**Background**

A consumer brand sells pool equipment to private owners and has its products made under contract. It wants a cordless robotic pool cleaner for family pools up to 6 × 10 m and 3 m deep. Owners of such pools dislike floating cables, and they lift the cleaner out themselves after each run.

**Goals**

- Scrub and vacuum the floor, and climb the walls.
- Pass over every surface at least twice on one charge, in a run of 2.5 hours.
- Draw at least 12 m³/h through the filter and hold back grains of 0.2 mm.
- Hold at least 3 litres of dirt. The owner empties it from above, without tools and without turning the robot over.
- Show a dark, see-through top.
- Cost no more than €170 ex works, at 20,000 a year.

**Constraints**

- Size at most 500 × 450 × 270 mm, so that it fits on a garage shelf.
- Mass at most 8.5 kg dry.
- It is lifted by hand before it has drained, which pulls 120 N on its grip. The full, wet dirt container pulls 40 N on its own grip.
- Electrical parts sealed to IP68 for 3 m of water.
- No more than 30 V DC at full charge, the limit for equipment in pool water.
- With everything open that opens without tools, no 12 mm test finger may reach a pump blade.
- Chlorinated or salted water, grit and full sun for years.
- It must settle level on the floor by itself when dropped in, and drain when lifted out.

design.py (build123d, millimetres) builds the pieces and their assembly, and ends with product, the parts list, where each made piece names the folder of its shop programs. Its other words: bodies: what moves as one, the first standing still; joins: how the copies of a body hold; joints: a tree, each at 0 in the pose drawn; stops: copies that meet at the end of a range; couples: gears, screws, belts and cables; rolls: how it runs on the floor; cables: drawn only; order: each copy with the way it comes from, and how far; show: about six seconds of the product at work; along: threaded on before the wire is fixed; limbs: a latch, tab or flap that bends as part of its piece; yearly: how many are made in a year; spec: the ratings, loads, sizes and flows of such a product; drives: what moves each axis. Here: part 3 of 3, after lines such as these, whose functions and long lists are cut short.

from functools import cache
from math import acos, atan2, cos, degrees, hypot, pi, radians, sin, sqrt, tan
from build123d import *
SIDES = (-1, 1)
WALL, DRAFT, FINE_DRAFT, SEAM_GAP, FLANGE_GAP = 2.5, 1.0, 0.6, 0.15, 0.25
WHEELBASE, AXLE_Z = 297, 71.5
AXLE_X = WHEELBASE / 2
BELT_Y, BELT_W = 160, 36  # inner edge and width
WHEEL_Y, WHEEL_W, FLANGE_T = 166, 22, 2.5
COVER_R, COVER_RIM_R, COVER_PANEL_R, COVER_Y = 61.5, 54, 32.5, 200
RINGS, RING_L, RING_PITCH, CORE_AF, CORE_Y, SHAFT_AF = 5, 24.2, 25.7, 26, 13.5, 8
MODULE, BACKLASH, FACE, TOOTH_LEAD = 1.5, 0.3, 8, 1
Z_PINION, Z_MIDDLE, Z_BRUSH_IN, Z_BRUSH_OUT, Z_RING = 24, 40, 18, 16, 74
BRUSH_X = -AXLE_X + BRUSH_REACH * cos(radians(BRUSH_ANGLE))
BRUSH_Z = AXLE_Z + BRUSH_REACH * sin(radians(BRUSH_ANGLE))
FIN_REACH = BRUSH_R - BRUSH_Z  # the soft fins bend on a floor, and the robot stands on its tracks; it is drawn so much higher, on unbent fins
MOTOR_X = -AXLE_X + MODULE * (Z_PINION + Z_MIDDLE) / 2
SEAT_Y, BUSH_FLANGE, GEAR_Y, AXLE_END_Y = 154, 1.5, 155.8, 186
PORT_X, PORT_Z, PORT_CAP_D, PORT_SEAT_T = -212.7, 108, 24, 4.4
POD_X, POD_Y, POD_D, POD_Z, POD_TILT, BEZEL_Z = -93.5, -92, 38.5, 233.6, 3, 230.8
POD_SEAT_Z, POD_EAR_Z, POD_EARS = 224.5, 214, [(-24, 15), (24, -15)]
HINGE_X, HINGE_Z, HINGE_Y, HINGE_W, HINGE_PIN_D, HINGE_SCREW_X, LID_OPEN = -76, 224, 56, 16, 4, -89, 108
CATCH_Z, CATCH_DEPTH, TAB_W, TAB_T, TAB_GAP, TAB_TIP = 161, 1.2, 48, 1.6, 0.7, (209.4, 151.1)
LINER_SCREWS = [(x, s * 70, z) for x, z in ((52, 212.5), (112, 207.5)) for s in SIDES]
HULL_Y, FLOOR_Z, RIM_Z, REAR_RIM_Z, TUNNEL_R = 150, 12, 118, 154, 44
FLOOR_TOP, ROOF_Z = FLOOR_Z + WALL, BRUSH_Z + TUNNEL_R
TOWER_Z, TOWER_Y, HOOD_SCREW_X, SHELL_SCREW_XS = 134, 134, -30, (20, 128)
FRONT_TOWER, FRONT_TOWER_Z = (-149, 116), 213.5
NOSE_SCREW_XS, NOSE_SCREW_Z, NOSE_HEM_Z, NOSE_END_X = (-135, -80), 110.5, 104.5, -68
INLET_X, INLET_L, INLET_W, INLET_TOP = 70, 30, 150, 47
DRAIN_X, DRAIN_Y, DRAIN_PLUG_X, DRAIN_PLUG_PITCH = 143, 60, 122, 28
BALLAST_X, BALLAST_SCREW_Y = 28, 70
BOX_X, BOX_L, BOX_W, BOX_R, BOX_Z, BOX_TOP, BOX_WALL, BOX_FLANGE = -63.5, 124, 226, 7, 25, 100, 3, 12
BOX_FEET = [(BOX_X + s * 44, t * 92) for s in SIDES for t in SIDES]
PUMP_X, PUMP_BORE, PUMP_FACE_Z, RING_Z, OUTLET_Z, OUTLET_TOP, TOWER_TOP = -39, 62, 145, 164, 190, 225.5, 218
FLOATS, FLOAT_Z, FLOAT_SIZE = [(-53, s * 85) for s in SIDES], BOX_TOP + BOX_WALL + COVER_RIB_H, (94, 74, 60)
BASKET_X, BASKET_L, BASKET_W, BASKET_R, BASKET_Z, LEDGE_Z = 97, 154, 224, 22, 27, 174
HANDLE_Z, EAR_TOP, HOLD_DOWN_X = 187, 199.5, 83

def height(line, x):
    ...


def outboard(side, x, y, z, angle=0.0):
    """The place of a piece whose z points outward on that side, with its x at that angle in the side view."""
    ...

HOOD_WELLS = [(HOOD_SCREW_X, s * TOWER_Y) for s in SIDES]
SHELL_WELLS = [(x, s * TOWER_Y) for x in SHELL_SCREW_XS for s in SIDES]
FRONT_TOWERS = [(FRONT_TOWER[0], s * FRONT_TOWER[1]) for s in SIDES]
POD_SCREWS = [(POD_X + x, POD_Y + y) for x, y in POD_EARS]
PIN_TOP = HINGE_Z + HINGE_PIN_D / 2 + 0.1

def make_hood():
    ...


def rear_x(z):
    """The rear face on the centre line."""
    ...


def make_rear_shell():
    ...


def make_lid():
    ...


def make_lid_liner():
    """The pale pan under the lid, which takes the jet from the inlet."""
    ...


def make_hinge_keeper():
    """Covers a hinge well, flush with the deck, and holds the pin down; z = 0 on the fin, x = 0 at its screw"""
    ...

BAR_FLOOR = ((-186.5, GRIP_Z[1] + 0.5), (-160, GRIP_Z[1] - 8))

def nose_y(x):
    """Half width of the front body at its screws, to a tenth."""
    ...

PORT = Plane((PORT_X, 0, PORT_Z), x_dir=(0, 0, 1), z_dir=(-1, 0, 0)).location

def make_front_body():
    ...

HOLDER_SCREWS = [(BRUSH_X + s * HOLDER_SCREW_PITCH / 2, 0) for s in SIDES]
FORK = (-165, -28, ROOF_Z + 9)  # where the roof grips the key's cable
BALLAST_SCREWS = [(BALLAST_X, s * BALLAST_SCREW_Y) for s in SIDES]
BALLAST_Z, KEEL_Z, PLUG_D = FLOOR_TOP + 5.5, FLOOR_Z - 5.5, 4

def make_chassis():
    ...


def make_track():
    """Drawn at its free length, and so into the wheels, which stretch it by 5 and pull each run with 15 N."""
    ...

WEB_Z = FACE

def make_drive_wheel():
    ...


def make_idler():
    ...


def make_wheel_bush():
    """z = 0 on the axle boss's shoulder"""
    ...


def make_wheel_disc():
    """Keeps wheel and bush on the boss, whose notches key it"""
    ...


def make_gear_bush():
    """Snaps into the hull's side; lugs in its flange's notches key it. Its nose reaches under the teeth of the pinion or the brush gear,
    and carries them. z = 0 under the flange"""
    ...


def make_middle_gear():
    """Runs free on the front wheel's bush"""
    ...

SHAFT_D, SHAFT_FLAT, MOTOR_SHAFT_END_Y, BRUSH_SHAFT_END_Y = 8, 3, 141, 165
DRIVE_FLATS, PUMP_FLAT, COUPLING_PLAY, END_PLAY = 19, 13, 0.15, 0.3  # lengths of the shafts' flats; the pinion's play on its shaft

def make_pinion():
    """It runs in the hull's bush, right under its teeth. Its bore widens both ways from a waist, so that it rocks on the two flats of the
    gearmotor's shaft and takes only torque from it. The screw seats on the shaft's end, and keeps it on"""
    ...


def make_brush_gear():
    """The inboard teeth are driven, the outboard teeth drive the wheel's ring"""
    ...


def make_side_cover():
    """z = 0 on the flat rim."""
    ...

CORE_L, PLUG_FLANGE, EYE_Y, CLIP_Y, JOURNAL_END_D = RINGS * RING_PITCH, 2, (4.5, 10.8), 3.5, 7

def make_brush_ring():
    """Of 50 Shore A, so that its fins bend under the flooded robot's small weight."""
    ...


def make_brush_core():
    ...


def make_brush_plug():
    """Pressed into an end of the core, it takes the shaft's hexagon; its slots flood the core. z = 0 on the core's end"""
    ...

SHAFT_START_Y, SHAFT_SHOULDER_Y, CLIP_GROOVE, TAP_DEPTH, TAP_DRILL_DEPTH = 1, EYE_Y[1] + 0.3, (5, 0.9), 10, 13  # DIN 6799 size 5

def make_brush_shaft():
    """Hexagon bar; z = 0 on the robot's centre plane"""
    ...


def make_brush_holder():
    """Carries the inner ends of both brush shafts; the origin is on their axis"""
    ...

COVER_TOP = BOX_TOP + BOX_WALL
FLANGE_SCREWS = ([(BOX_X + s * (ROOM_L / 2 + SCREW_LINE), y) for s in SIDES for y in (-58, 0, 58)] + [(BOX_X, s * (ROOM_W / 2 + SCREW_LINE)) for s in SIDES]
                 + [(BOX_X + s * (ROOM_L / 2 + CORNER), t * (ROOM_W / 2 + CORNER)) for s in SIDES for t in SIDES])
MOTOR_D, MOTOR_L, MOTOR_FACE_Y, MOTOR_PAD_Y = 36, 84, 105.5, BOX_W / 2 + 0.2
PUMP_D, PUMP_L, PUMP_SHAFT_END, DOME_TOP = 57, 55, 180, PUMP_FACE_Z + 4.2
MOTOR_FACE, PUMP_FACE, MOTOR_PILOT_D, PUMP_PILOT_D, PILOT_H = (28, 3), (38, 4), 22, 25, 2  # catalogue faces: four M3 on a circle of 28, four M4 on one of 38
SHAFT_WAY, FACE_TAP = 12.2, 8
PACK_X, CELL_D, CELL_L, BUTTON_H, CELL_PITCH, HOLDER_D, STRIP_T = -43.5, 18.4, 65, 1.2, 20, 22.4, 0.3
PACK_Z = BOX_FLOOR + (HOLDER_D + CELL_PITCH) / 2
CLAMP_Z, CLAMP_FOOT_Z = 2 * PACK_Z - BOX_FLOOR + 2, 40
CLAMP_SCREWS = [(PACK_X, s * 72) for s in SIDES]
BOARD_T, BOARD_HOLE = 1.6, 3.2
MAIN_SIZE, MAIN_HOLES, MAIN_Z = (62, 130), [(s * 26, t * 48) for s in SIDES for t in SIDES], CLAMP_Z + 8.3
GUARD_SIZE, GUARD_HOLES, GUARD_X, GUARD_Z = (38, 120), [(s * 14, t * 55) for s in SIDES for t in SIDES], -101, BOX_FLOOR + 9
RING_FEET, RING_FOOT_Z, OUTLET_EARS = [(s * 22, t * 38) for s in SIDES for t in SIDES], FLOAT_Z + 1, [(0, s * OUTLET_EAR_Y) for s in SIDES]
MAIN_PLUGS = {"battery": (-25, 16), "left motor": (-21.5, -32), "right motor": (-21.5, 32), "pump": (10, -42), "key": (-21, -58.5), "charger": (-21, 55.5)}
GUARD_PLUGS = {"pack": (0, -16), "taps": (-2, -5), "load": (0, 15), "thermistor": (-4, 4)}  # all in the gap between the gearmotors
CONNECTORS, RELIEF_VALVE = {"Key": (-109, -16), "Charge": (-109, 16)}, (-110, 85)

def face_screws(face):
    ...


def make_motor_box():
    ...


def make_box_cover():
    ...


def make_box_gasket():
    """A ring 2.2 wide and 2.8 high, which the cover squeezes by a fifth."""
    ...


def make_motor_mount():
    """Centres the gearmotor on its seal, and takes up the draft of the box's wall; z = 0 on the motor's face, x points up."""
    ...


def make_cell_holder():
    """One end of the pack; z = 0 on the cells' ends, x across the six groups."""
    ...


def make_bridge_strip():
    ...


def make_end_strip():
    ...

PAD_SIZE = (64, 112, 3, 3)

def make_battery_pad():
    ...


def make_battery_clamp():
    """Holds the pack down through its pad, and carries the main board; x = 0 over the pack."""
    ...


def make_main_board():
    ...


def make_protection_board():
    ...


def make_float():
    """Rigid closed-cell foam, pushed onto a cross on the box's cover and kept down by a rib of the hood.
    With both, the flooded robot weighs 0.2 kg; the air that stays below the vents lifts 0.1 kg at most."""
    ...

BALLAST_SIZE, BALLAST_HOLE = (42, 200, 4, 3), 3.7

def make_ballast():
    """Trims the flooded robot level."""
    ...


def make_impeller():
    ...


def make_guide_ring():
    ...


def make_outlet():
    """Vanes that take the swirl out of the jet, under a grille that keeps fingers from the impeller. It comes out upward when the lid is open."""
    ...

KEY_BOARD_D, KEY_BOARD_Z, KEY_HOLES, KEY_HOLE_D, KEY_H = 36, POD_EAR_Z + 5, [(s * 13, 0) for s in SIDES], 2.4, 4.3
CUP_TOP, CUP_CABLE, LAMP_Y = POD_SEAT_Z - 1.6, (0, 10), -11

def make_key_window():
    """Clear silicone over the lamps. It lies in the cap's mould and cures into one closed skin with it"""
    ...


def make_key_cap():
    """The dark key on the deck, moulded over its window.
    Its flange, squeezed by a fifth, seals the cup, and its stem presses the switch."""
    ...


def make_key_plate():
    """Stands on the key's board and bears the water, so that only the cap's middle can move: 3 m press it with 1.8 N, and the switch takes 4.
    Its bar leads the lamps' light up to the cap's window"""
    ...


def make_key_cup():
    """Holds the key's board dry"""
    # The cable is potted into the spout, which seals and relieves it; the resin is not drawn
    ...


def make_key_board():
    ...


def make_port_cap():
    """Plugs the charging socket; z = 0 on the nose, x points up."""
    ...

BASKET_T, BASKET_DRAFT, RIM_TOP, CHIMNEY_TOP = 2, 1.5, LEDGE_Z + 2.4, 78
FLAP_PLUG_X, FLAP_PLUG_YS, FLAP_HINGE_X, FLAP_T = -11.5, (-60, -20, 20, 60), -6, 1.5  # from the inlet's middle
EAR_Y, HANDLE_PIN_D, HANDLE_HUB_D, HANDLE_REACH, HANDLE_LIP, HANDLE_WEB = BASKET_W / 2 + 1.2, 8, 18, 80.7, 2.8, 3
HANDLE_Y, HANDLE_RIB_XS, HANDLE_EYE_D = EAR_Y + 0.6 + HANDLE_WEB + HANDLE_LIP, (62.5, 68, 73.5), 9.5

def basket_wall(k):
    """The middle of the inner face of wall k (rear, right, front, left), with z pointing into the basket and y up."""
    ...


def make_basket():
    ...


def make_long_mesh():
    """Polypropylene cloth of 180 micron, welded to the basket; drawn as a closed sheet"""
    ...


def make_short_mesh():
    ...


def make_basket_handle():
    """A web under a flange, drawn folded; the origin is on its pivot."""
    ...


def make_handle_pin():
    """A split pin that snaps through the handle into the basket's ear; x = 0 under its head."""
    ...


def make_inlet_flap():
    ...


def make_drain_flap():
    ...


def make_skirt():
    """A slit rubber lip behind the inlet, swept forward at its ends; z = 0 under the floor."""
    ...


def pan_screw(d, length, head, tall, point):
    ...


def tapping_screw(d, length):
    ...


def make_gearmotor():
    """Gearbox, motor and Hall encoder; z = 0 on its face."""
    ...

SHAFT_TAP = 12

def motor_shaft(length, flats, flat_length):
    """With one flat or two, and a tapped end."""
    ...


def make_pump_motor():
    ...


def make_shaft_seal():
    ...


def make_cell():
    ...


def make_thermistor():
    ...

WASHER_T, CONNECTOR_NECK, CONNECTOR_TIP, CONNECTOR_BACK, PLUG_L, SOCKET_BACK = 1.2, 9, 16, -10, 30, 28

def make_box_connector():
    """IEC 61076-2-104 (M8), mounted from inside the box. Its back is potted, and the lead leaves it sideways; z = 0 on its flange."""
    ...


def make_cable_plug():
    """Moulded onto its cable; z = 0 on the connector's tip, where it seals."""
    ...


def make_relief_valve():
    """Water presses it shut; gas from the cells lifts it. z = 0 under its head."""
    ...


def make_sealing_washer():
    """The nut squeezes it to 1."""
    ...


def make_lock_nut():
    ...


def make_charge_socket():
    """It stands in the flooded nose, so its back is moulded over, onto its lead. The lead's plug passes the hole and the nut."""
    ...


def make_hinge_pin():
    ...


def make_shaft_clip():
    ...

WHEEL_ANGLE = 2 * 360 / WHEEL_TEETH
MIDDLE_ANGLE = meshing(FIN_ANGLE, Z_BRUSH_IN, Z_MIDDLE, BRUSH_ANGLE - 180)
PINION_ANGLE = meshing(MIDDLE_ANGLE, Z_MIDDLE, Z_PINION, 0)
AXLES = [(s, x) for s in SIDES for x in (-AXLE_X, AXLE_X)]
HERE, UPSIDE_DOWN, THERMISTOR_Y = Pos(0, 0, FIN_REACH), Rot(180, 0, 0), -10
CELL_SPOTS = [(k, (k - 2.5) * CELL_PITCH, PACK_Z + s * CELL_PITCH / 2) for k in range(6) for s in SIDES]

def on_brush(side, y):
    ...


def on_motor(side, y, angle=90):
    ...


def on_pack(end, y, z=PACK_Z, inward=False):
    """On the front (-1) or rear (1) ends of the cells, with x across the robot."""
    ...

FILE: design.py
# The thread-forming screws, by what they hold: size, length, and the place of each
SCREWS = {
    "flange": (3.5, 13, [Pos(x, y, COVER_TOP) for x, y in FLANGE_SCREWS]),
    "clamp": (3.5, 13, [Pos(x, y, CLAMP_FOOT_Z + WALL) for x, y in CLAMP_SCREWS]),
    "guide ring": (3.5, 13, [Pos(PUMP_X + x, y, RING_FOOT_Z + WALL) for x, y in RING_FEET]),
    "holder": (3.5, 13, [Pos(x, y, ROOF_Z - 3) * UPSIDE_DOWN for x, y in HOLDER_SCREWS]),
    "left nose": (3.5, 9.5, [outboard(-1, x, nose_y(x) - 0.3, NOSE_SCREW_Z) for x in NOSE_SCREW_XS]),
    "right nose": (3.5, 9.5, [outboard(1, x, nose_y(x) - 0.3, NOSE_SCREW_Z) for x in NOSE_SCREW_XS]),
    "hood": (3.5, 13, [Pos(x, y, TOWER_Z + WALL) for x, y in HOOD_WELLS]),
    "handle": (3.5, 13, [Pos(x, y, FRONT_TOWER_Z - WALL) * UPSIDE_DOWN for x, y in FRONT_TOWERS]),
    "rear shell": (3.5, 13, [Pos(x, y, TOWER_Z + WALL) for x, y in SHELL_WELLS]),
    "protection board": (2.9, 9.5, [Pos(GUARD_X + x, y, GUARD_Z + BOARD_T) for x, y in GUARD_HOLES]),
    "main board": (2.9, 9.5, [Pos(PACK_X + x, y, MAIN_Z + BOARD_T) for x, y in MAIN_HOLES]),
    "outlet": (2.9, 9.5, [Pos(PUMP_X + x, y, OUTLET_Z + 2.2) for x, y in OUTLET_EARS]),
    "ballast": (2.9, 9.5, [Pos(x, y, BALLAST_Z + BALLAST_SIZE[3]) for x, y in BALLAST_SCREWS]),
    "key cup": (2.9, 9.5, [Pos(x, y, POD_EAR_Z - 2.2) * UPSIDE_DOWN for x, y in POD_SCREWS]),
    "keeper": (2.9, 9.5, [Pos(HINGE_SCREW_X, s * HINGE_Y, PIN_TOP + 2) for s in SIDES]),
    "liner": (2.2, 6.5, [Pos(x, y, z - 1.8) * UPSIDE_DOWN for x, y, z in LINER_SCREWS]),
    "key board": (2.2, 6.5, [Pos(POD_X + x, POD_Y + y, KEY_BOARD_Z + BOARD_T) for x, y in KEY_HOLES]),
    "box": (4.2, 13, [Pos(x, y, FLOOR_Z) * UPSIDE_DOWN for x, y in BOX_FEET]),
    "left wheels": (4.2, 13, [outboard(-1, s * AXLE_X, AXLE_END_Y + WALL, AXLE_Z) for s in SIDES]),
    "right wheels": (4.2, 13, [outboard(1, s * AXLE_X, AXLE_END_Y + WALL, AXLE_Z) for s in SIDES]),
}


def screws_of(size, length):
    screw = tapping_screw(size, length)
    return [HERE * place * screw for d, long, places in SCREWS.values() if (d, long) == (size, length) for place in places]


if __name__ == "__main__":
    track, cover, drive_wheel, idler = make_track(), make_side_cover(), make_drive_wheel(), make_idler()
    wheel_bush, disc, gear_bush = make_wheel_bush(), make_wheel_disc(), make_gear_bush()
    middle_gear, pinion, brush_gear = make_middle_gear(), make_pinion(), make_brush_gear()
    brush_ring, brush_core, plug, brush_shaft, clip = make_brush_ring(), make_brush_core(), make_brush_plug(), make_brush_shaft(), make_shaft_clip()
    gearmotor, mount, seal = make_gearmotor(), make_motor_mount(), make_shaft_seal()
    connector, cable_plug, washer, lock_nut = make_box_connector(), make_cable_plug(), make_sealing_washer(), make_lock_nut()
    cell, cell_holder, bridge, end_strip = make_cell(), make_cell_holder(), make_bridge_strip(), make_end_strip()
    foam, keeper, hinge_pin = make_float(), make_hinge_keeper(), make_hinge_pin()
    long_mesh, short_mesh, handle_pin, drain_flap = make_long_mesh(), make_short_mesh(), make_handle_pin(), make_drain_flap()
    drive_shaft = motor_shaft(MOTOR_SHAFT_END_Y - MOTOR_FACE_Y, 2, DRIVE_FLATS)
    m4_screw, m3_screw = pan_screw(4, 10, 8, 3.1, (3.1, 0.5)), pan_screw(3, 12, 5.6, 2.4, (2.3, 0.4))
    PUMP, POD, BASKET, DOME = Pos(PUMP_X, 0), Pos(POD_X, POD_Y), Pos(BASKET_X, 0), Pos(PUMP_X, 0, DOME_TOP)
    shaft_ends = ([on_motor(s, MOTOR_SHAFT_END_Y) for s in SIDES] + [on_brush(s, BRUSH_SHAFT_END_Y + WALL) for s in SIDES]
                  + [Pos(PUMP_X, 0, PUMP_SHAFT_END + WALL)])
    motor_pads = [on_motor(s, MOTOR_PAD_Y) for s in SIDES]
    flanges, valve_seat = [Pos(*p, BOX_TOP - 1) for p in CONNECTORS.values()], Pos(*RELIEF_VALVE, COVER_TOP)
    nut_seats = [*[Pos(*p, COVER_TOP) for p in CONNECTORS.values()], PORT * Pos(0, 0, -PORT_SEAT_T - 4), Pos(*RELIEF_VALVE, BOX_TOP - 4)]
    assembly = Compound(children=[
        HERE * make_chassis(),  # Chassis-1
        HERE * make_front_body(),  # Front body-1
        HERE * make_hood(),  # Hood-1
        HERE * make_rear_shell(),  # Rear shell-1
        HERE * make_lid(),  # Lid-1
        HERE * make_lid_liner(),  # Lid liner-1
        *[HERE * outboard(s, HINGE_X, HINGE_Y - HINGE_W / 2, HINGE_Z) * hinge_pin for s in SIDES],  # Hinge pin
        *[HERE * Pos(HINGE_SCREW_X, s * HINGE_Y, PIN_TOP) * keeper for s in SIDES],  # Hinge keeper
        *[HERE * outboard(s, 0, BELT_Y, AXLE_Z) * track for s in SIDES],  # Track
        *[HERE * outboard(s, 0, COVER_Y, AXLE_Z) * cover for s in SIDES],  # Side cover
        *[HERE * outboard(s, -AXLE_X, WHEEL_Y, AXLE_Z, WHEEL_ANGLE) * drive_wheel for s in SIDES],  # Drive wheel
        *[HERE * outboard(s, AXLE_X, WHEEL_Y, AXLE_Z) * idler for s in SIDES],  # Idler
        *[HERE * outboard(s, x, SEAT_Y, AXLE_Z) * wheel_bush for s, x in AXLES],  # Wheel bush
        *[HERE * outboard(s, x, AXLE_END_Y, AXLE_Z) * disc for s, x in AXLES],  # Wheel disc
        *[HERE * outboard(s, x, SEAT_Y, z) * gear_bush for s in SIDES for x, z in ((BRUSH_X, BRUSH_Z), (MOTOR_X, AXLE_Z))],  # Gear bush
        *[HERE * outboard(s, -AXLE_X, GEAR_Y, AXLE_Z, MIDDLE_ANGLE) * middle_gear for s in SIDES],  # Intermediate gear
        *[HERE * on_motor(s, GEAR_Y, PINION_ANGLE) * pinion for s in SIDES],  # Pinion
        *[HERE * on_brush(s, GEAR_Y) * brush_gear for s in SIDES],  # Brush gear
        *[HERE * on_brush(s, 0) * brush_shaft for s in SIDES],  # Brush shaft
        *[HERE * outboard(s, BRUSH_X, CLIP_Y, BRUSH_Z, 90) * clip for s in SIDES],  # Shaft clip
        *[HERE * on_brush(s, CORE_Y) * brush_core for s in SIDES],  # Brush core
        *[HERE * on_brush(s, CORE_Y + k * RING_PITCH) * brush_ring for s in SIDES for k in range(RINGS)],  # Brush ring
        *[HERE * place * plug for s in SIDES for place in (on_brush(s, CORE_Y), on_brush(s, CORE_Y + CORE_L) * UPSIDE_DOWN)],  # Brush plug
        HERE * Pos(BRUSH_X, 0, BRUSH_Z) * make_brush_holder(),  # Brush holder-1
        HERE * make_motor_box(),  # Motor box-1
        HERE * make_box_gasket(),  # Box gasket-1
        HERE * make_box_cover(),  # Box cover-1
        *[HERE * on_motor(s, MOTOR_FACE_Y) * gearmotor for s in SIDES],  # Gearmotor
        *[HERE * on_motor(s, MOTOR_FACE_Y, PINION_ANGLE) * drive_shaft for s in SIDES],  # Gearmotor shaft
        *[HERE * on_motor(s, MOTOR_FACE_Y) * mount for s in SIDES],  # Motor mount
        HERE * Pos(PUMP_X, 0, PUMP_FACE_Z) * make_pump_motor(),  # Pump motor-1
        HERE * Pos(PUMP_X, 0, PUMP_FACE_Z) * motor_shaft(PUMP_SHAFT_END - PUMP_FACE_Z, 1, PUMP_FLAT),  # Pump shaft-1
        *[HERE * place * seal for place in motor_pads + [DOME]],  # Shaft seal
        HERE * PUMP * make_impeller(),  # Impeller-1
        HERE * PUMP * make_guide_ring(),  # Guide ring-1
        HERE * PUMP * make_outlet(),  # Outlet-1
        *[HERE * on_pack(1 if k % 2 else -1, y, z, inward=True) * cell for k, y, z in CELL_SPOTS],  # Cell
        *[HERE * on_pack(end, 0, inward=True) * Rot(0, 0, 90 + 90 * end) * cell_holder for end in SIDES],  # Cell holder
        *[HERE * on_pack(1 if k % 2 else -1, (k - 3) * CELL_PITCH) * bridge for k in range(1, 6)],  # Bridge strip
        *[HERE * on_pack(-1, s * 2.5 * CELL_PITCH) * end_strip for s in SIDES],  # End strip
        HERE * on_pack(-1, THERMISTOR_Y) * Pos(0, 0, STRIP_T) * make_thermistor(),  # Thermistor-1
        HERE * Pos(PACK_X, 0, CLAMP_Z - PAD_SIZE[3] + 0.5) * make_battery_pad(),  # Battery pad-1
        HERE * Pos(PACK_X, 0) * make_battery_clamp(),  # Battery clamp-1
        HERE * Pos(PACK_X, 0, MAIN_Z) * make_main_board(),  # Main board-1
        HERE * Pos(GUARD_X, 0, GUARD_Z) * make_protection_board(),  # Protection board-1
        HERE * flanges[0] * connector,  # Key connector-1
        HERE * flanges[1] * connector,  # Charge connector-1
        HERE * flanges[0] * Pos(0, 0, CONNECTOR_TIP) * cable_plug,  # Key plug-1
        HERE * flanges[1] * Pos(0, 0, CONNECTOR_TIP) * cable_plug,  # Charge plug-1
        HERE * valve_seat * Pos(0, 0, 1) * make_relief_valve(),  # Relief valve-1
        *[HERE * place * Pos(0, 0, (1 - WASHER_T) / 2) * washer for place in flanges + [valve_seat]],  # Sealing washer
        *[HERE * place * lock_nut for place in nut_seats],  # Lock nut
        HERE * PORT * make_charge_socket(),  # Charge socket-1
        HERE * PORT * make_port_cap(),  # Port cap-1
        HERE * POD * make_key_cap(),  # Key cap-1
        HERE * POD * make_key_window(),  # Key window-1
        HERE * POD * make_key_plate(),  # Key plate-1
        HERE * POD * make_key_cup(),  # Key cup-1
        HERE * Pos(POD_X, POD_Y, KEY_BOARD_Z) * make_key_board(),  # Key board-1
        *[HERE * Pos(x, y, FLOAT_Z) * foam for x, y in FLOATS],  # Float
        HERE * Pos(BALLAST_X, 0, BALLAST_Z) * make_ballast(),  # Ballast-1
        HERE * BASKET * make_basket(),  # Basket-1
        *[HERE * BASKET * basket_wall(k) * long_mesh for k in (0, 2)],  # Long mesh
        *[HERE * BASKET * basket_wall(k) * short_mesh for k in (1, 3)],  # Short mesh
        HERE * Pos(BASKET_X, 0, HANDLE_Z) * make_basket_handle(),  # Basket handle-1
        *[HERE * Pos(BASKET_X, s * (HANDLE_Y - HANDLE_LIP + 0.3), HANDLE_Z) * Rot(0, 0, -90 * s) * handle_pin for s in SIDES],  # Handle pin
        HERE * make_inlet_flap(),  # Inlet flap-1
        *[HERE * Pos(DRAIN_PLUG_X, s * DRAIN_Y, FLOOR_Z) * drain_flap for s in SIDES],  # Drain flap
        HERE * Pos(0, 0, FLOOR_Z) * make_skirt(),  # Skirt-1
        *[HERE * place * m4_screw for place in shaft_ends],  # Shaft screw
        *[HERE * place * p * m3_screw for place in motor_pads for p in face_screws(MOTOR_FACE)],  # Sealing screw M3
        *[HERE * DOME * p * m4_screw for p in face_screws(PUMP_FACE)],  # Sealing screw M4
        *screws_of(4.2, 13),  # Screw 4.2x13
        *screws_of(3.5, 13),  # Screw 3.5x13
        *screws_of(3.5, 9.5),  # Screw 3.5x9.5
        *screws_of(2.9, 9.5),  # Screw 2.9x9.5
        *screws_of(2.2, 6.5),  # Screw 2.2x6.5
    ])


# ---------------------------------------------------------------- the product

UP, DOWN, AHEAD, ASTERN, ACROSS = [0, 0, 1], [0, 0, -1], [-1, 0, 0], [1, 0, 0], [0, 1, 0]
HANDS = (("left", 1, -1), ("right", 2, 1))  # name, copy number, side
BROWN, DARK_BROWN, BLACK, PALE, WHITE = "#54463f plastic", "#3e322e plastic", "#1b1918 plastic", "#c9cacb plastic", "#e9e7e0 plastic"
STAINLESS = {"material": "stainless steel 316", "finish": "stainless steel"}
CATCH_OPEN, FULL_BASKET, FULL_ROBOT = 6, 40, 120  # degrees; newtons of the basket and of the robot, lifted before they have drained


def copies(name, first, last=None):
    return [f"{name}-{k}" for k in range(first, (last or first) + 1)]


def screws(job):
    """The names of the screws that hold that."""
    size, length, places = SCREWS[job]
    before = sum(len(p) for d, long, p in list(SCREWS.values())[:list(SCREWS).index(job)] if (d, long) == (size, length))
    return copies(f"Screw {size}x{length}", before + 1, before + len(places))


def put(names, way=None, travel=30):
    return {"put": [names] if isinstance(names, str) else names} | ({"from": way, "travel": travel} if way else {})


def group(name, steps, way, travel):
    return [{"group": name, "steps": steps}, put("@" + name, way, travel)]


def made(material, finish, **more):
    return {"material": material, "finish": finish, **more}


def thread(male, d, pitch, z0, z1, x=0, y=0):
    return {"male": male, "d": d, "pitch": pitch, "from": [x, y, z0], "to": [x, y, z1]}


def face_threads(face, pitch):
    return [thread(False, face[1], pitch, 0, -FACE_TAP, p.position.X, p.position.Y) for p in face_screws(face)]


def here(x, y, z):
    return [x, y, z + FIN_REACH]


def hinge(name, at, axis=ACROSS, on="frame", **more):
    return {"name": name, "type": "hinge", "on": on, "moves": name, "at": here(*at), "axis": axis, **more}


def cable(d, colour, *corners):
    """A cable on the frame, from corner to corner, with bends of 3.3 diameters."""
    spots = [Vector(corner) for corner in corners]
    ways = [(b - a).normalized() for a, b in zip(spots, spots[1:])]
    through = [(spots[0], ways[0])]
    for spot, into, out in zip(spots[1:], ways, ways[1:]):
        reach = 3.3 * d * tan(radians(into.get_angle(out)) / 2)
        through += [(spot - into * reach, into), (spot + out * reach, out)]
    return {"d": d, "finish": colour + " rubber", "through": [["frame", here(*spot), list(way)] for spot, way in through + [(spots[-1], ways[-1])]]}


def main_plug(name):
    return Vector(PACK_X + MAIN_PLUGS[name][0], MAIN_PLUGS[name][1], MAIN_Z + BOARD_T)


def into_guard(name, z, pin=0):
    """The last two corners of a lead that drops from z into a socket of the protection board."""
    x, y = GUARD_X + GUARD_PLUGS[name][0] + pin, GUARD_PLUGS[name][1]
    return (x, y, z), (x, y, GUARD_Z + BOARD_T + 5)


MADE = {
    "Chassis": made("ABS", "#26201e plastic"), "Front body": made("ASA", BROWN), "Hood": made("ASA", BROWN), "Rear shell": made("ASA", BROWN),
    "Lid": made("PC", "#1e1e22 clear"), "Lid liner": made("ABS", PALE), "Hinge keeper": made("ASA", BROWN),
    "Track": made("TPU", "#aeb4b8 plastic"), "Side cover": made("ASA", DARK_BROWN),
    "Drive wheel": made("acetal (POM)", BLACK), "Idler": made("acetal (POM)", BLACK),
    "Wheel bush": made("HDPE", WHITE), "Wheel disc": made("ABS", WHITE), "Gear bush": made("HDPE", WHITE),
    "Intermediate gear": made("acetal (POM)", WHITE), "Pinion": made("acetal (POM)", WHITE), "Brush gear": made("acetal (POM)", WHITE),
    "Brush shaft": made("stainless steel 316", "stainless steel", threads=[thread(False, 4, 0.7, BRUSH_SHAFT_END_Y, BRUSH_SHAFT_END_Y - TAP_DEPTH)]),
    "Brush core": made("PVC", "grey plastic"), "Brush ring": made("TPE", "#2a2a2a plastic"),
    "Brush plug": made("acetal (POM)", BLACK), "Brush holder": made("acetal (POM)", BLACK),
    "Motor box": made("PC-ABS", BLACK), "Box gasket": made("silicone", "#c8502a rubber"),
    "Box cover": made("PC-ABS", BLACK), "Motor mount": made("PC-ABS", BLACK),
    "Impeller": made("PP-GF30", BLACK), "Guide ring": made("ABS", BLACK), "Outlet": made("ASA", DARK_BROWN),
    "Cell holder": made("PC-ABS V0", BLACK), "Bridge strip": made("nickel silver", "nickel"), "End strip": made("nickel silver", "nickel"),
    "Battery pad": made("foam", "dark grey foam"), "Battery clamp": made("PC-ABS V0", BLACK),
    "Main board": made("FR4", "green"), "Protection board": made("FR4", "green"), "Key board": made("FR4", "green"),
    "Port cap": made("rubber EPDM", "#3e322e rubber"), "Key cap": made("silicone", "#151515 rubber"), "Key window": made("silicone", "clear"),
    "Key plate": made("PC", "clear"), "Key cup": made("ABS", BLACK),
    "Float": made("foam", "dark grey foam"), "Ballast": made("stainless steel 316", "stainless steel"),
    "Basket": made("PP", PALE), "Long mesh": made("fabric", "white fabric"), "Short mesh": made("fabric", "white fabric"),
    "Basket handle": made("ABS", PALE), "Handle pin": made("acetal (POM)", "grey plastic"),
    "Inlet flap": made("rubber EPDM", "black rubber"), "Drain flap": made("rubber EPDM", "black rubber"), "Skirt": made("rubber EPDM", "black rubber"),
}
GEARMOTOR = "planetary DC gear motor 36 mm, 24 V 18 W, 51:1, 100 rpm, 1 N m, with Hall encoder and a long 316 shaft"
PUMP_MOTOR = "brushless motor 57 x 55, 24 V 45 W, 2800 rpm, with built-in commutation and a long 316 shaft"
PINS = (("Key", 5), ("Charge", 3))  # the two plugs do not fit each other's connector
BOUGHT = {
    "Gearmotor": {"bought": GEARMOTOR, "finish": "zinc steel", "grams": 330, "threads": face_threads(MOTOR_FACE, 0.5)},
    "Gearmotor shaft": {"bought": GEARMOTOR, **STAINLESS, "grams": 18,
                        "threads": [thread(False, 4, 0.7, MOTOR_SHAFT_END_Y - MOTOR_FACE_Y, MOTOR_SHAFT_END_Y - MOTOR_FACE_Y - SHAFT_TAP)]},
    "Pump motor": {"bought": PUMP_MOTOR, "finish": "black paint", "grams": 560, "threads": face_threads(PUMP_FACE, 0.7)},
    "Pump shaft": {"bought": PUMP_MOTOR, **STAINLESS, "grams": 18,
                   "threads": [thread(False, 4, 0.7, PUMP_SHAFT_END - PUMP_FACE_Z, PUMP_SHAFT_END - PUMP_FACE_Z - SHAFT_TAP)]},
    "Shaft seal": {"bought": "radial shaft seal 8 x 16 x 7, FKM, stainless spring", "material": "rubber FKM", "finish": "brown rubber", "grams": 2},
    "Cell": {"bought": "lithium-ion cell, size 18650, 3.7 V 3.2 Ah, in a nickel-plated steel can", "material": "steel DC01", "finish": "nickel", "grams": 46},
    "Thermistor": {"bought": "film thermistor NTC 10k", "material": "PET", "finish": "#c88a2a plastic"},
    **{f"{job} connector": {"bought": f"panel connector M8, {pins} pins, IP68, 30 V 3 A, M12 x 1.5, potted onto a lead", **STAINLESS, "grams": 12,
                            "threads": [thread(True, 12, 1.5, 0, CONNECTOR_NECK), thread(True, 8, 1, CONNECTOR_NECK, CONNECTOR_TIP)]} for job, pins in PINS},
    **{f"{job} plug": {"bought": f"cable plug M8, {pins} pins, IP68, 30 V 3 A, moulded onto its cable", "material": "PVC", "finish": BLACK, "grams": 6,
                       "threads": [thread(False, 8, 1, 0, -6)]} for job, pins in PINS},
    "Relief valve": {"bought": "one-way pressure relief valve for battery cases, opens at 0.3 bar, IP68, M12 x 1.5", "material": "PP", "finish": BLACK, "grams": 3,
                     "threads": [thread(True, 12, 1.5, 0, -9)]},
    "Sealing washer": {"bought": "sealing washer for M12, 12 x 15 x 1.2", "material": "rubber EPDM", "finish": "black rubber"},
    "Lock nut": {"bought": "gland lock nut M12 x 1.5", "material": "PA6", "finish": BLACK, "grams": 1, "threads": [thread(False, 12, 1.5, 0, 4)]},
    "Charge socket": {"bought": "panel socket, two pins, IP68 at front and back, 30 V 3 A, M12 x 1.5, moulded onto a lead", "material": "PVC",
                      "finish": BLACK, "grams": 6, "threads": [thread(True, 12, 1.5, 0, -12)]},
    "Hinge pin": {"bought": f"ISO2338 {HINGE_PIN_D}x{HINGE_W}", **STAINLESS},
    "Shaft clip": {"bought": f"DIN6799 {CLIP_GROOVE[0]}", **STAINLESS},
    "Shaft screw": {"bought": "pan head screw M4 x 10, A4, with a thread-locking patch", **STAINLESS, "grams": 2, "threads": [thread(True, 4, 0.7, 0, -10)]},
    **{f"Sealing screw M{d}": {"bought": f"sealing pan head screw M{d} x {length}, A4, with an O-ring under its head and a nylon locking patch",
                               **STAINLESS, "grams": grams,
                               "threads": [thread(True, d, pitch, 0, -length)]} for d, pitch, length, grams in ((3, 0.5, 12, 1), (4, 0.7, 10, 2))},
    **{f"Screw {d}x{length}": {"bought": f"TAPPING {d}x{length}", **STAINLESS} for d, length, _ in SCREWS.values()},
}

bodies = {"frame": ["Chassis-1"], "impeller": ["Impeller-1", "Pump shaft-1", "Shaft screw-5"],
          "lid": ["Lid-1", "Lid liner-1", *screws("liner")],
          "basket": ["Basket-1", *copies("Long mesh", 1, 2), *copies("Short mesh", 1, 2), "Inlet flap-1", *copies("Handle pin", 1, 2)],
          "handle": ["Basket handle-1"]}
# Shut, the lid is held by its catch; open, it leans past centre on its stops. The basket lies on its ledge, where the shut lid's ribs keep it.
joints = [hinge("impeller", [PUMP_X, 0, PUMP_SHAFT_END], UP),
          hinge("lid", [HINGE_X, 0, HINGE_Z], [0, -1, 0], range=[0, LID_OPEN], after={"catch": CATCH_OPEN}, holds_by=["Lid-1", "Rear shell-1"]),
          {"name": "basket", "type": "slide", "on": "frame", "moves": "basket", "at": here(BASKET_X, 0, LEDGE_Z), "axis": UP,
           "range": [0, 180], "comes_out": True, "after": {"catch": CATCH_OPEN, "lid": LID_OPEN}, "holds_by": "hand"},
          hinge("handle", [BASKET_X, 0, HANDLE_Z], [0, -1, 0], "basket", range=[0, 90], after={"catch": CATCH_OPEN, "lid": LID_OPEN}, holds_by="hand")]
joins = [["Shaft seal-3", "Box cover-1", "press"], ["Inlet flap-1", "Basket-1", "snap"], ["Port cap-1", "Charge socket-1", "press"], ["Port cap-1", "Front body-1", "snap"],
         ["Battery pad-1", "Battery clamp-1", "glue"], ["Thermistor-1", "Bridge strip-2", "glue"],
         ["Key plate-1", "Key cap-1", "press"], ["Key cap-1", "Key window-1", "overmould"], ["Skirt-1", "Chassis-1", "snap"],
         *[[name, "Basket-1", "weld"] for name in copies("Long mesh", 1, 2) + copies("Short mesh", 1, 2)],
         *[[name, "Chassis-1", "snap"] for name in copies("Gear bush", 1, 4)],
         *[[f"Bridge strip-{k}", cell, "weld"] for k in range(1, 6) for cell in copies("Cell", 2 * k - 1, 2 * k + 2)],
         *[[f"End strip-{k}", cell, "weld"] for k, first in ((1, 1), (2, 11)) for cell in copies("Cell", first, first + 1)]]
WHEEL_TORQUE = 1.3
couples, drives, motor_steps, side_steps = [], [], [], []
for hand, n, side in HANDS:
    out, rings, plugs = [0, side, 0], copies("Brush ring", RINGS * (n - 1) + 1, RINGS * n), copies("Brush plug", 2 * n - 1, 2 * n)
    bodies |= {f"{hand} wheel": [f"Drive wheel-{n}"], f"{hand} idler": [f"Idler-{n}"], f"{hand} gear": [f"Intermediate gear-{n}"],
               f"{hand} pinion": [f"Pinion-{n}", f"Gearmotor shaft-{n}", f"Shaft screw-{n}"],
               f"{hand} brush": [f"Brush shaft-{n}", f"Brush gear-{n}", f"Brush core-{n}", f"Shaft clip-{n}", f"Shaft screw-{n + 2}", *rings, *plugs]}
    joints += [hinge(f"{hand} wheel", [-AXLE_X, side * (WHEEL_Y + WEB_Z), AXLE_Z]), hinge(f"{hand} idler", [AXLE_X, side * (WHEEL_Y + WEB_Z), AXLE_Z]),
               hinge(f"{hand} gear", [-AXLE_X, side * (GEAR_Y + FACE / 2), AXLE_Z]), hinge(f"{hand} pinion", [MOTOR_X, side * HULL_Y, AXLE_Z]),
               hinge(f"{hand} brush", [BRUSH_X, side * HULL_Y, BRUSH_Z])]
    joins += [[f"Shaft seal-{n}", "Motor box-1", "press"], [f"Side cover-{n}", "Chassis-1", "snap"],
              [f"Drain flap-{n}", "Chassis-1", "snap"], [f"Float-{n}", "Box cover-1", "press"],
              [f"Handle pin-{n}", "Basket-1", "snap"], [f"Shaft clip-{n}", f"Brush shaft-{n}", "snap"],
              *[[name, f"Brush core-{n}", "press"] for name in plugs]]
    couples += [{"follows": f"{hand} brush", "drive": f"{hand} wheel", "ratio": Z_RING / Z_BRUSH_OUT, "between": [f"Brush gear-{n}", f"Drive wheel-{n}"]},
                {"follows": f"{hand} gear", "drive": f"{hand} brush", "ratio": -Z_BRUSH_IN / Z_MIDDLE,
                 "between": [f"Intermediate gear-{n}", f"Brush gear-{n}"]},
                {"follows": f"{hand} pinion", "drive": f"{hand} gear", "ratio": -Z_MIDDLE / Z_PINION, "between": [f"Pinion-{n}", f"Intermediate gear-{n}"]},
                {"follows": f"{hand} idler", "drive": f"{hand} wheel", "between": [f"Idler-{n}", f"Drive wheel-{n}"], "belt": f"Track-{n}"}]
    # 1 N m (2 at the driver's limit) through 3.47:1 at 60% is 2.1 N m (4.2), of which the brush takes 0.7. 100 rpm become 29, which move the track at 0.2 m/s
    drives.append({"joint": f"{hand} wheel", "by": [f"Gearmotor-{n}", f"Gearmotor shaft-{n}"], "rated": WHEEL_TORQUE, "peak": 3.4, "speed": 173})
    motor_steps += [put(f"Shaft seal-{n}", out),
                    {"group": f"{hand} motor", "steps": [put([f"Gearmotor-{n}", f"Gearmotor shaft-{n}"]), put(f"Motor mount-{n}", out, 40)]},
                    {"put": [f"@{hand} motor"], "path": [[0, -side * 36, 0], [0, 0, 60]]}, put(copies("Sealing screw M3", 4 * n - 3, 4 * n), out)]
    side_steps += [put(screws(f"{hand} nose"), out, 50), put(copies("Wheel bush", 2 * n - 1, 2 * n), out, 45),
                   put(f"Intermediate gear-{n}", out, 45), put(f"Pinion-{n}", out, 70), put(f"Shaft screw-{n}", out, 60),
                   *group(f"{hand} roller", [put(f"Brush core-{n}"), put(plugs[0], [0, -side, 0]),
                                             *[put(name, out, CORE_L + 5) for name in rings], put(plugs[1], out)], DOWN, 85),
                   *group(f"{hand} brush drive", [put(f"Brush shaft-{n}"), put(f"Brush gear-{n}", out), put(f"Shaft screw-{n + 2}", out)], out, 195),
                   put(f"Shaft clip-{n}", DOWN, 50),
                   *group(f"{hand} track", [put(f"Track-{n}"), put([f"Drive wheel-{n}", f"Idler-{n}"], out, 50)], out, 50),
                   put(copies("Wheel disc", 2 * n - 1, 2 * n), out), put(screws(f"{hand} wheels"), out), put(f"Side cover-{n}", out, 60)]
# The impeller works at 2,300 rpm on the floor, and at 2,500 on walls, where it takes the motor's rated torque
drives.append({"joint": "impeller", "by": ["Pump motor-1", "Pump shaft-1"], "rated": 0.15, "peak": 0.3, "speed": 15000})

pack = [put("Cell holder-1"), put(copies("Cell", 1, 12), ASTERN), put("Cell holder-2", ASTERN),
        put(["Bridge strip-2", "Bridge strip-4", *copies("End strip", 1, 2)], AHEAD),
        put(["Bridge strip-1", "Bridge strip-3", "Bridge strip-5"], ASTERN), put("Thermistor-1", AHEAD)]
box_cover = [put("Box cover-1"), put("Shaft seal-3", UP), put(["Pump motor-1", "Pump shaft-1"], DOWN, 90), put(copies("Sealing screw M4", 1, 4), UP),
             put(copies("Sealing washer", 1, 2), DOWN), put(["Key connector-1", "Charge connector-1"], DOWN), put(copies("Lock nut", 1, 2), UP),
             put("Sealing washer-3", UP), put("Relief valve-1", UP), put("Lock nut-4", DOWN)]

dry_box = [put("Motor box-1"), put("Protection board-1", UP, 70), put(screws("protection board"), UP, 75), *motor_steps, *group("pack", pack, UP, 80),
           *group("clamp", [put("Battery clamp-1"), put("Battery pad-1", DOWN, 40)], UP, 65), put(screws("clamp"), UP, 75),
           put("Main board-1", UP), put(screws("main board"), UP, 35), put("Box gasket-1", UP),
           *group("box cover", box_cover, UP, 30), put(screws("flange"), UP, 70), put("Impeller-1", UP), put("Shaft screw-5", UP),
           put("Guide ring-1", UP, 80), put(screws("guide ring"), UP, 90), put(copies("Float", 1, 2), UP, 40)]
key = [put("Key cup-1"), put("Key board-1", UP), put(screws("key board"), UP), put("Key plate-1", UP),
       *group("cap", [put("Key window-1"), put("Key cap-1", DOWN)], UP, 30)]
mesh_ways = {"Long mesh-1": [-8, 0, 0], "Long mesh-2": [8, 0, 0], "Short mesh-1": [0, -8, 0], "Short mesh-2": [0, 8, 0]}
basket = [put("Basket-1"), *[{"put": [name], "path": [way, [0, 0, 150]]} for name, way in mesh_ways.items()],
          put("Inlet flap-1", UP, 130), put("Basket handle-1", [1, 0, 0.2], 100), put("Handle pin-1", [0, -1, 0], 15), put("Handle pin-2", [0, 1, 0], 15)]
lid = [put("Lid-1"), put("Lid liner-1", DOWN, 70), put(screws("liner"), DOWN, 70), put("Hinge pin-1", [0, -1, 0], 20), put("Hinge pin-2", [0, 1, 0], 20)]
order = [put("Chassis-1"), put(copies("Drain flap", 1, 2), DOWN), put("Skirt-1", DOWN), put("Brush holder-1", DOWN, 80), put(screws("holder"), DOWN, 90),
         put(copies("Gear bush", 1, 2), [0, -1, 0], 50), put(copies("Gear bush", 3, 4), [0, 1, 0], 50),
         put("Ballast-1", UP, 195), put(screws("ballast"), UP, 200),
         *group("dry box", dry_box, UP, 200), put(screws("box"), DOWN),
         *group("front", [put("Front body-1"), put("Charge socket-1", AHEAD), put("Lock nut-3", ASTERN), put("Port cap-1", AHEAD)], UP, 150),
         put(["Key plug-1", "Charge plug-1"], UP, 100),  # the hood lies beside the robot, on the key's cable
         *group("hood", [put("Hood-1"), *group("key", key, DOWN, 110), put(screws("key cup"), DOWN, 100)], UP, 100),
         put(screws("hood"), UP, 110), put(screws("handle"), DOWN, 220),
         put("Rear shell-1", UP, 130), put(screws("rear shell"), UP, 110), put("Outlet-1", UP, 50), put(screws("outlet"), UP, 55), *side_steps,
         *group("basket", basket, UP, 210), *group("lid", lid, UP, 90), put(copies("Hinge keeper", 1, 2), UP), put(screws("keeper"), UP)]

STRIP_XS, SIDE_ENTRY = [PACK_X + end * (CELL_L / 2 + STRIP_T) for end in SIDES], Vector(-5, 0, 3)
KEY_CABLE, LOAD_PLUG = (POD_X + CUP_CABLE[0], POD_Y + CUP_CABLE[1]), main_plug("battery") + SIDE_ENTRY
PLUG_TOP, LEAD_Z = BOX_TOP - 1 + CONNECTOR_TIP + PLUG_L - 6, BOX_TOP + CONNECTOR_BACK + 2.5


def balance_lead(k):
    """From bridge strip k to the protection board; the rear ones run round the pack's left end."""
    y, z, lane = (k - 3) * CELL_PITCH, 53 + 1.5 * k, -63.6
    over, plug = into_guard("taps", z, 6 - 2 * k)
    if k % 2:
        x, front = STRIP_XS[1] + 4.1, STRIP_XS[0] - 3
        return cable(1.2, "white", (STRIP_XS[1], y, PACK_Z), (x, y, PACK_Z), (x, y - 9, z), (x, lane, z), (front, lane, z), (front, over[1], z), over, plug)
    x = STRIP_XS[0] - 5
    return cable(1.2, "white", (STRIP_XS[0], y, PACK_Z), (x, y, PACK_Z), (x, 0.6 * y, z), (x, over[1], z), over, plug)


def motor_lead(hand, side, d, colour, offset):
    """From the top of a gearmotor's encoder to the main board; offset: outboard along the socket."""
    plug, y = main_plug(f"{hand} motor") + SIDE_ENTRY + (0, side * offset, 0), side * (MOTOR_FACE_Y - MOTOR_L + 5.6 + 0.8 * offset)
    return cable(d, colour, (MOTOR_X, y, AXLE_Z + MOTOR_D / 2 - 3), (MOTOR_X, y, 95), (-87, y, 95), plug - (8, 0, 0), plug)


def cover_lead(job, socket, side, d):
    """From a connector in the cover to the main board's end. Its long way round lets the cover lift 130, far enough to unplug it."""
    (x, y), plug, turn = CONNECTORS[job], main_plug(socket) + (0, side * 5, 3), side * 100
    return cable(d, "grey", (x, y + side * 5.5, LEAD_Z), (x, turn, LEAD_Z), (plug.X, turn, LEAD_Z), plug + (0, side * 10, 0), plug)


def pump_lead(d, colour, pin):
    """It hangs in a loop beside the battery, so that the cover lifts far enough to unplug it."""
    plug, x, lane, low = main_plug("pump") + (pin, 0, 0), PUMP_X - 17.5 - 0.8 * pin, -96, 46 - 0.8 * pin
    top = plug.Z + 13.5
    return cable(d, colour, (x, -sqrt((PUMP_D / 2) ** 2 - (x - PUMP_X) ** 2), top), (x, lane, top), (x, lane, low),
                 (plug.X, lane, low), (plug.X, lane, top), (plug.X, plug.Y, top), plug + (0, 0, 5))


# Rails: the cells, 6S2P, give 22.2 V (25.2 V full) and 6.4 Ah through a 10 A fuse and the protection board's switches, by two 2.2 wires between 10 A plugs.
#   The charger gives 25.2 V, 2.5 A, through the cover's three-pin connector, J6 and a diode. The third wire of the battery's lead lets it wake the cell monitor.
#   The motor rail VM, 3 A and 5 A at its peak, comes from these through a 7 A fuse and the switch Q1.
#   The logic rail, 3.3 V and 0.5 A, comes through the switch Q3 and the converter U1. Key or charger close Q3, and U2 holds it; off, the board draws nothing.
# Track motors: 0.3 A each on the floor, 0.75 A rated, limited to 1.5 A; drivers U4 and U5, which also brake them, with the Hall encoders on the controller U2;
#   two wires and a four-core lead each, to J2 and J3.
# Pump motor: 1.7 A from VM, 2.2 A on walls, over a shunt, with its speed input and tachometer on U2; two wires a pole and a two-core lead to J4.
# Key and lamps: five-core cable to the cover's five-pin connector and on to J5, with a loop that lets the hood be laid aside; the key cuts VM by itself.
#   The gyroscope U3 is on the main board. VM stays off while the charger is sensed.
cables = [
    cable(2.2, "black", (STRIP_XS[0], -2.5 * CELL_PITCH, PACK_Z), (-85, -2.5 * CELL_PITCH, PACK_Z),
          (-85, -33, PACK_Z), (-86, -20, 62), *into_guard("pack", 63, 2)),
    cable(2.2, "red", (STRIP_XS[0], 2.5 * CELL_PITCH, PACK_Z), (-85, 2.5 * CELL_PITCH, PACK_Z),
          (-85, 26, PACK_Z), (-87, 4, 70), *into_guard("pack", 72, -2)),
    *[balance_lead(k) for k in range(1, 6)],
    cable(1.4, "yellow", (STRIP_XS[0] - 0.8, THERMISTOR_Y, PACK_Z + 5), (STRIP_XS[0] - 0.8, THERMISTOR_Y, 64), *into_guard("thermistor", 64)),
    *[cable(d, colour, *into_guard("load", 66 - pin, pin)[::-1], LOAD_PLUG + (-17, y, 0), LOAD_PLUG + (0, y, 0))
      for d, colour, pin, y in ((2.2, "red", -4, 4), (2.2, "black", 0, 0), (1.8, "blue", 4, -4))],
    cable(4, "black", (PORT_X + SOCKET_BACK, 0, PORT_Z), (-170, 0, PORT_Z), (-150, CONNECTORS["Charge"][1], 156), (*CONNECTORS["Charge"], 156),
          (*CONNECTORS["Charge"], PLUG_TOP)),
    cable(4, "black", (*KEY_CABLE, KEY_BOARD_Z), (*KEY_CABLE, 182), (-120, -44, 182),
          (FORK[0], -44, 135), (FORK[0], -44, FORK[2]), (FORK[0], CONNECTORS["Key"][1], FORK[2]),
          (FORK[0], CONNECTORS["Key"][1], 160), (*CONNECTORS["Key"], 160), (*CONNECTORS["Key"], PLUG_TOP)),
    cover_lead("Key", "key", -1, 3), cover_lead("Charge", "charger", 1, 3),
    *[motor_lead(hand, side, *lead) for hand, _, side in HANDS for lead in ((1.6, "red", 1.25), (1.6, "black", -1.25), (2.4, "grey", -5))],
    *[pump_lead(*lead) for lead in ((1.6, "red", -6.25), (1.6, "red", -3.75), (1.6, "black", -1.25), (1.6, "black", 1.25), (2, "grey", 5))],
]

product = {
    "name": "Cordless robotic pool cleaner",
    "yearly": 20000,
    "pieces": {name: {"folder": name.lower().replace(" ", "_"), **piece} for name, piece in MADE.items()} | BOUGHT,
    "bodies": bodies, "joins": joins, "joints": joints, "couples": couples, "drives": drives, "order": order,
    "stops": [{"joint": "lid", "at": 0, "between": ["Lid-1", "Rear shell-1"]}, {"joint": "lid", "at": LID_OPEN, "between": ["Lid-1", "Hood-1"]},
              {"joint": "basket", "at": 0, "between": ["Basket-1", "Rear shell-1"]},
              {"joint": "handle", "at": 0, "between": ["Basket handle-1", "Basket-1"]},
              {"joint": "handle", "at": 90, "between": ["Basket handle-1", "Basket-1"]}],
    "limbs": [{"name": "catch", "of": "Lid-1", "box": [[190, -TAB_W / 2 - 1, 145], [214, TAB_W / 2 + 1, 177]],
               "at": here(rear_x(177) + TAB_GAP + TAB_T / 2, 0, 177), "axis": [0, -1, 0], "range": [0, CATCH_OPEN]},
              {"name": "inlet valve", "of": "Inlet flap-1", "box": [[INLET_X + FLAP_HINGE_X, -90, CHIMNEY_TOP - 1], [INLET_X + 25, 90, CHIMNEY_TOP + 3]],
               "at": here(INLET_X + FLAP_HINGE_X, 0, CHIMNEY_TOP + FLAP_T / 2), "axis": [0, -1, 0], "range": [0, 60]}],
    "rolls": {"along": AHEAD, "wheels": [[f"{hand} wheel", f"Drive wheel-{n}"] for hand, n, _ in HANDS]},
    "cables": cables,
    "show": [{"move": {"impeller": 360, "inlet valve": 60}, "seconds": 0.4},
             {"move": {"roll": 400, "impeller": 2880}, "seconds": 2, "steady": True}, {"move": {"inlet valve": 0}, "seconds": 0.2},
             {"move": {"catch": CATCH_OPEN}, "seconds": 0.3}, {"move": {"lid": LID_OPEN}, "seconds": 1},
             {"move": {"handle": 90}, "seconds": 0.7}, {"move": {"basket": 170}, "seconds": 1}],
    "spec": {"size": [440, 400, None], "grams": 7300, "volts": 22.2, "watts": 58, "ip": 68, "run_hours": 2.3,
             "flows": [{"of": "water", "bar": 0.02, "in": here(INLET_X, 0, FLOOR_TOP),
                        "out": here(PUMP_X + 18, 7, OUTLET_Z + 3), "open": {"inlet valve": 60}, "bore": 4}],
             "loads": [*[{"joint": f"{hand} wheel", "newton_metres": WHEEL_TORQUE} for hand, _, _ in HANDS], {"joint": "handle", "newtons": FULL_BASKET},
                       {"on": "Front body-1", "newtons": FULL_ROBOT, "way": UP, "at": here(-174, 0, height(BAR_FLOOR, -174))},
                       {"on": "Basket-1", "newtons": FULL_BASKET, "way": DOWN, "at": here(BASKET_X + 15, 0, BASKET_Z + BASKET_T)}]},
}
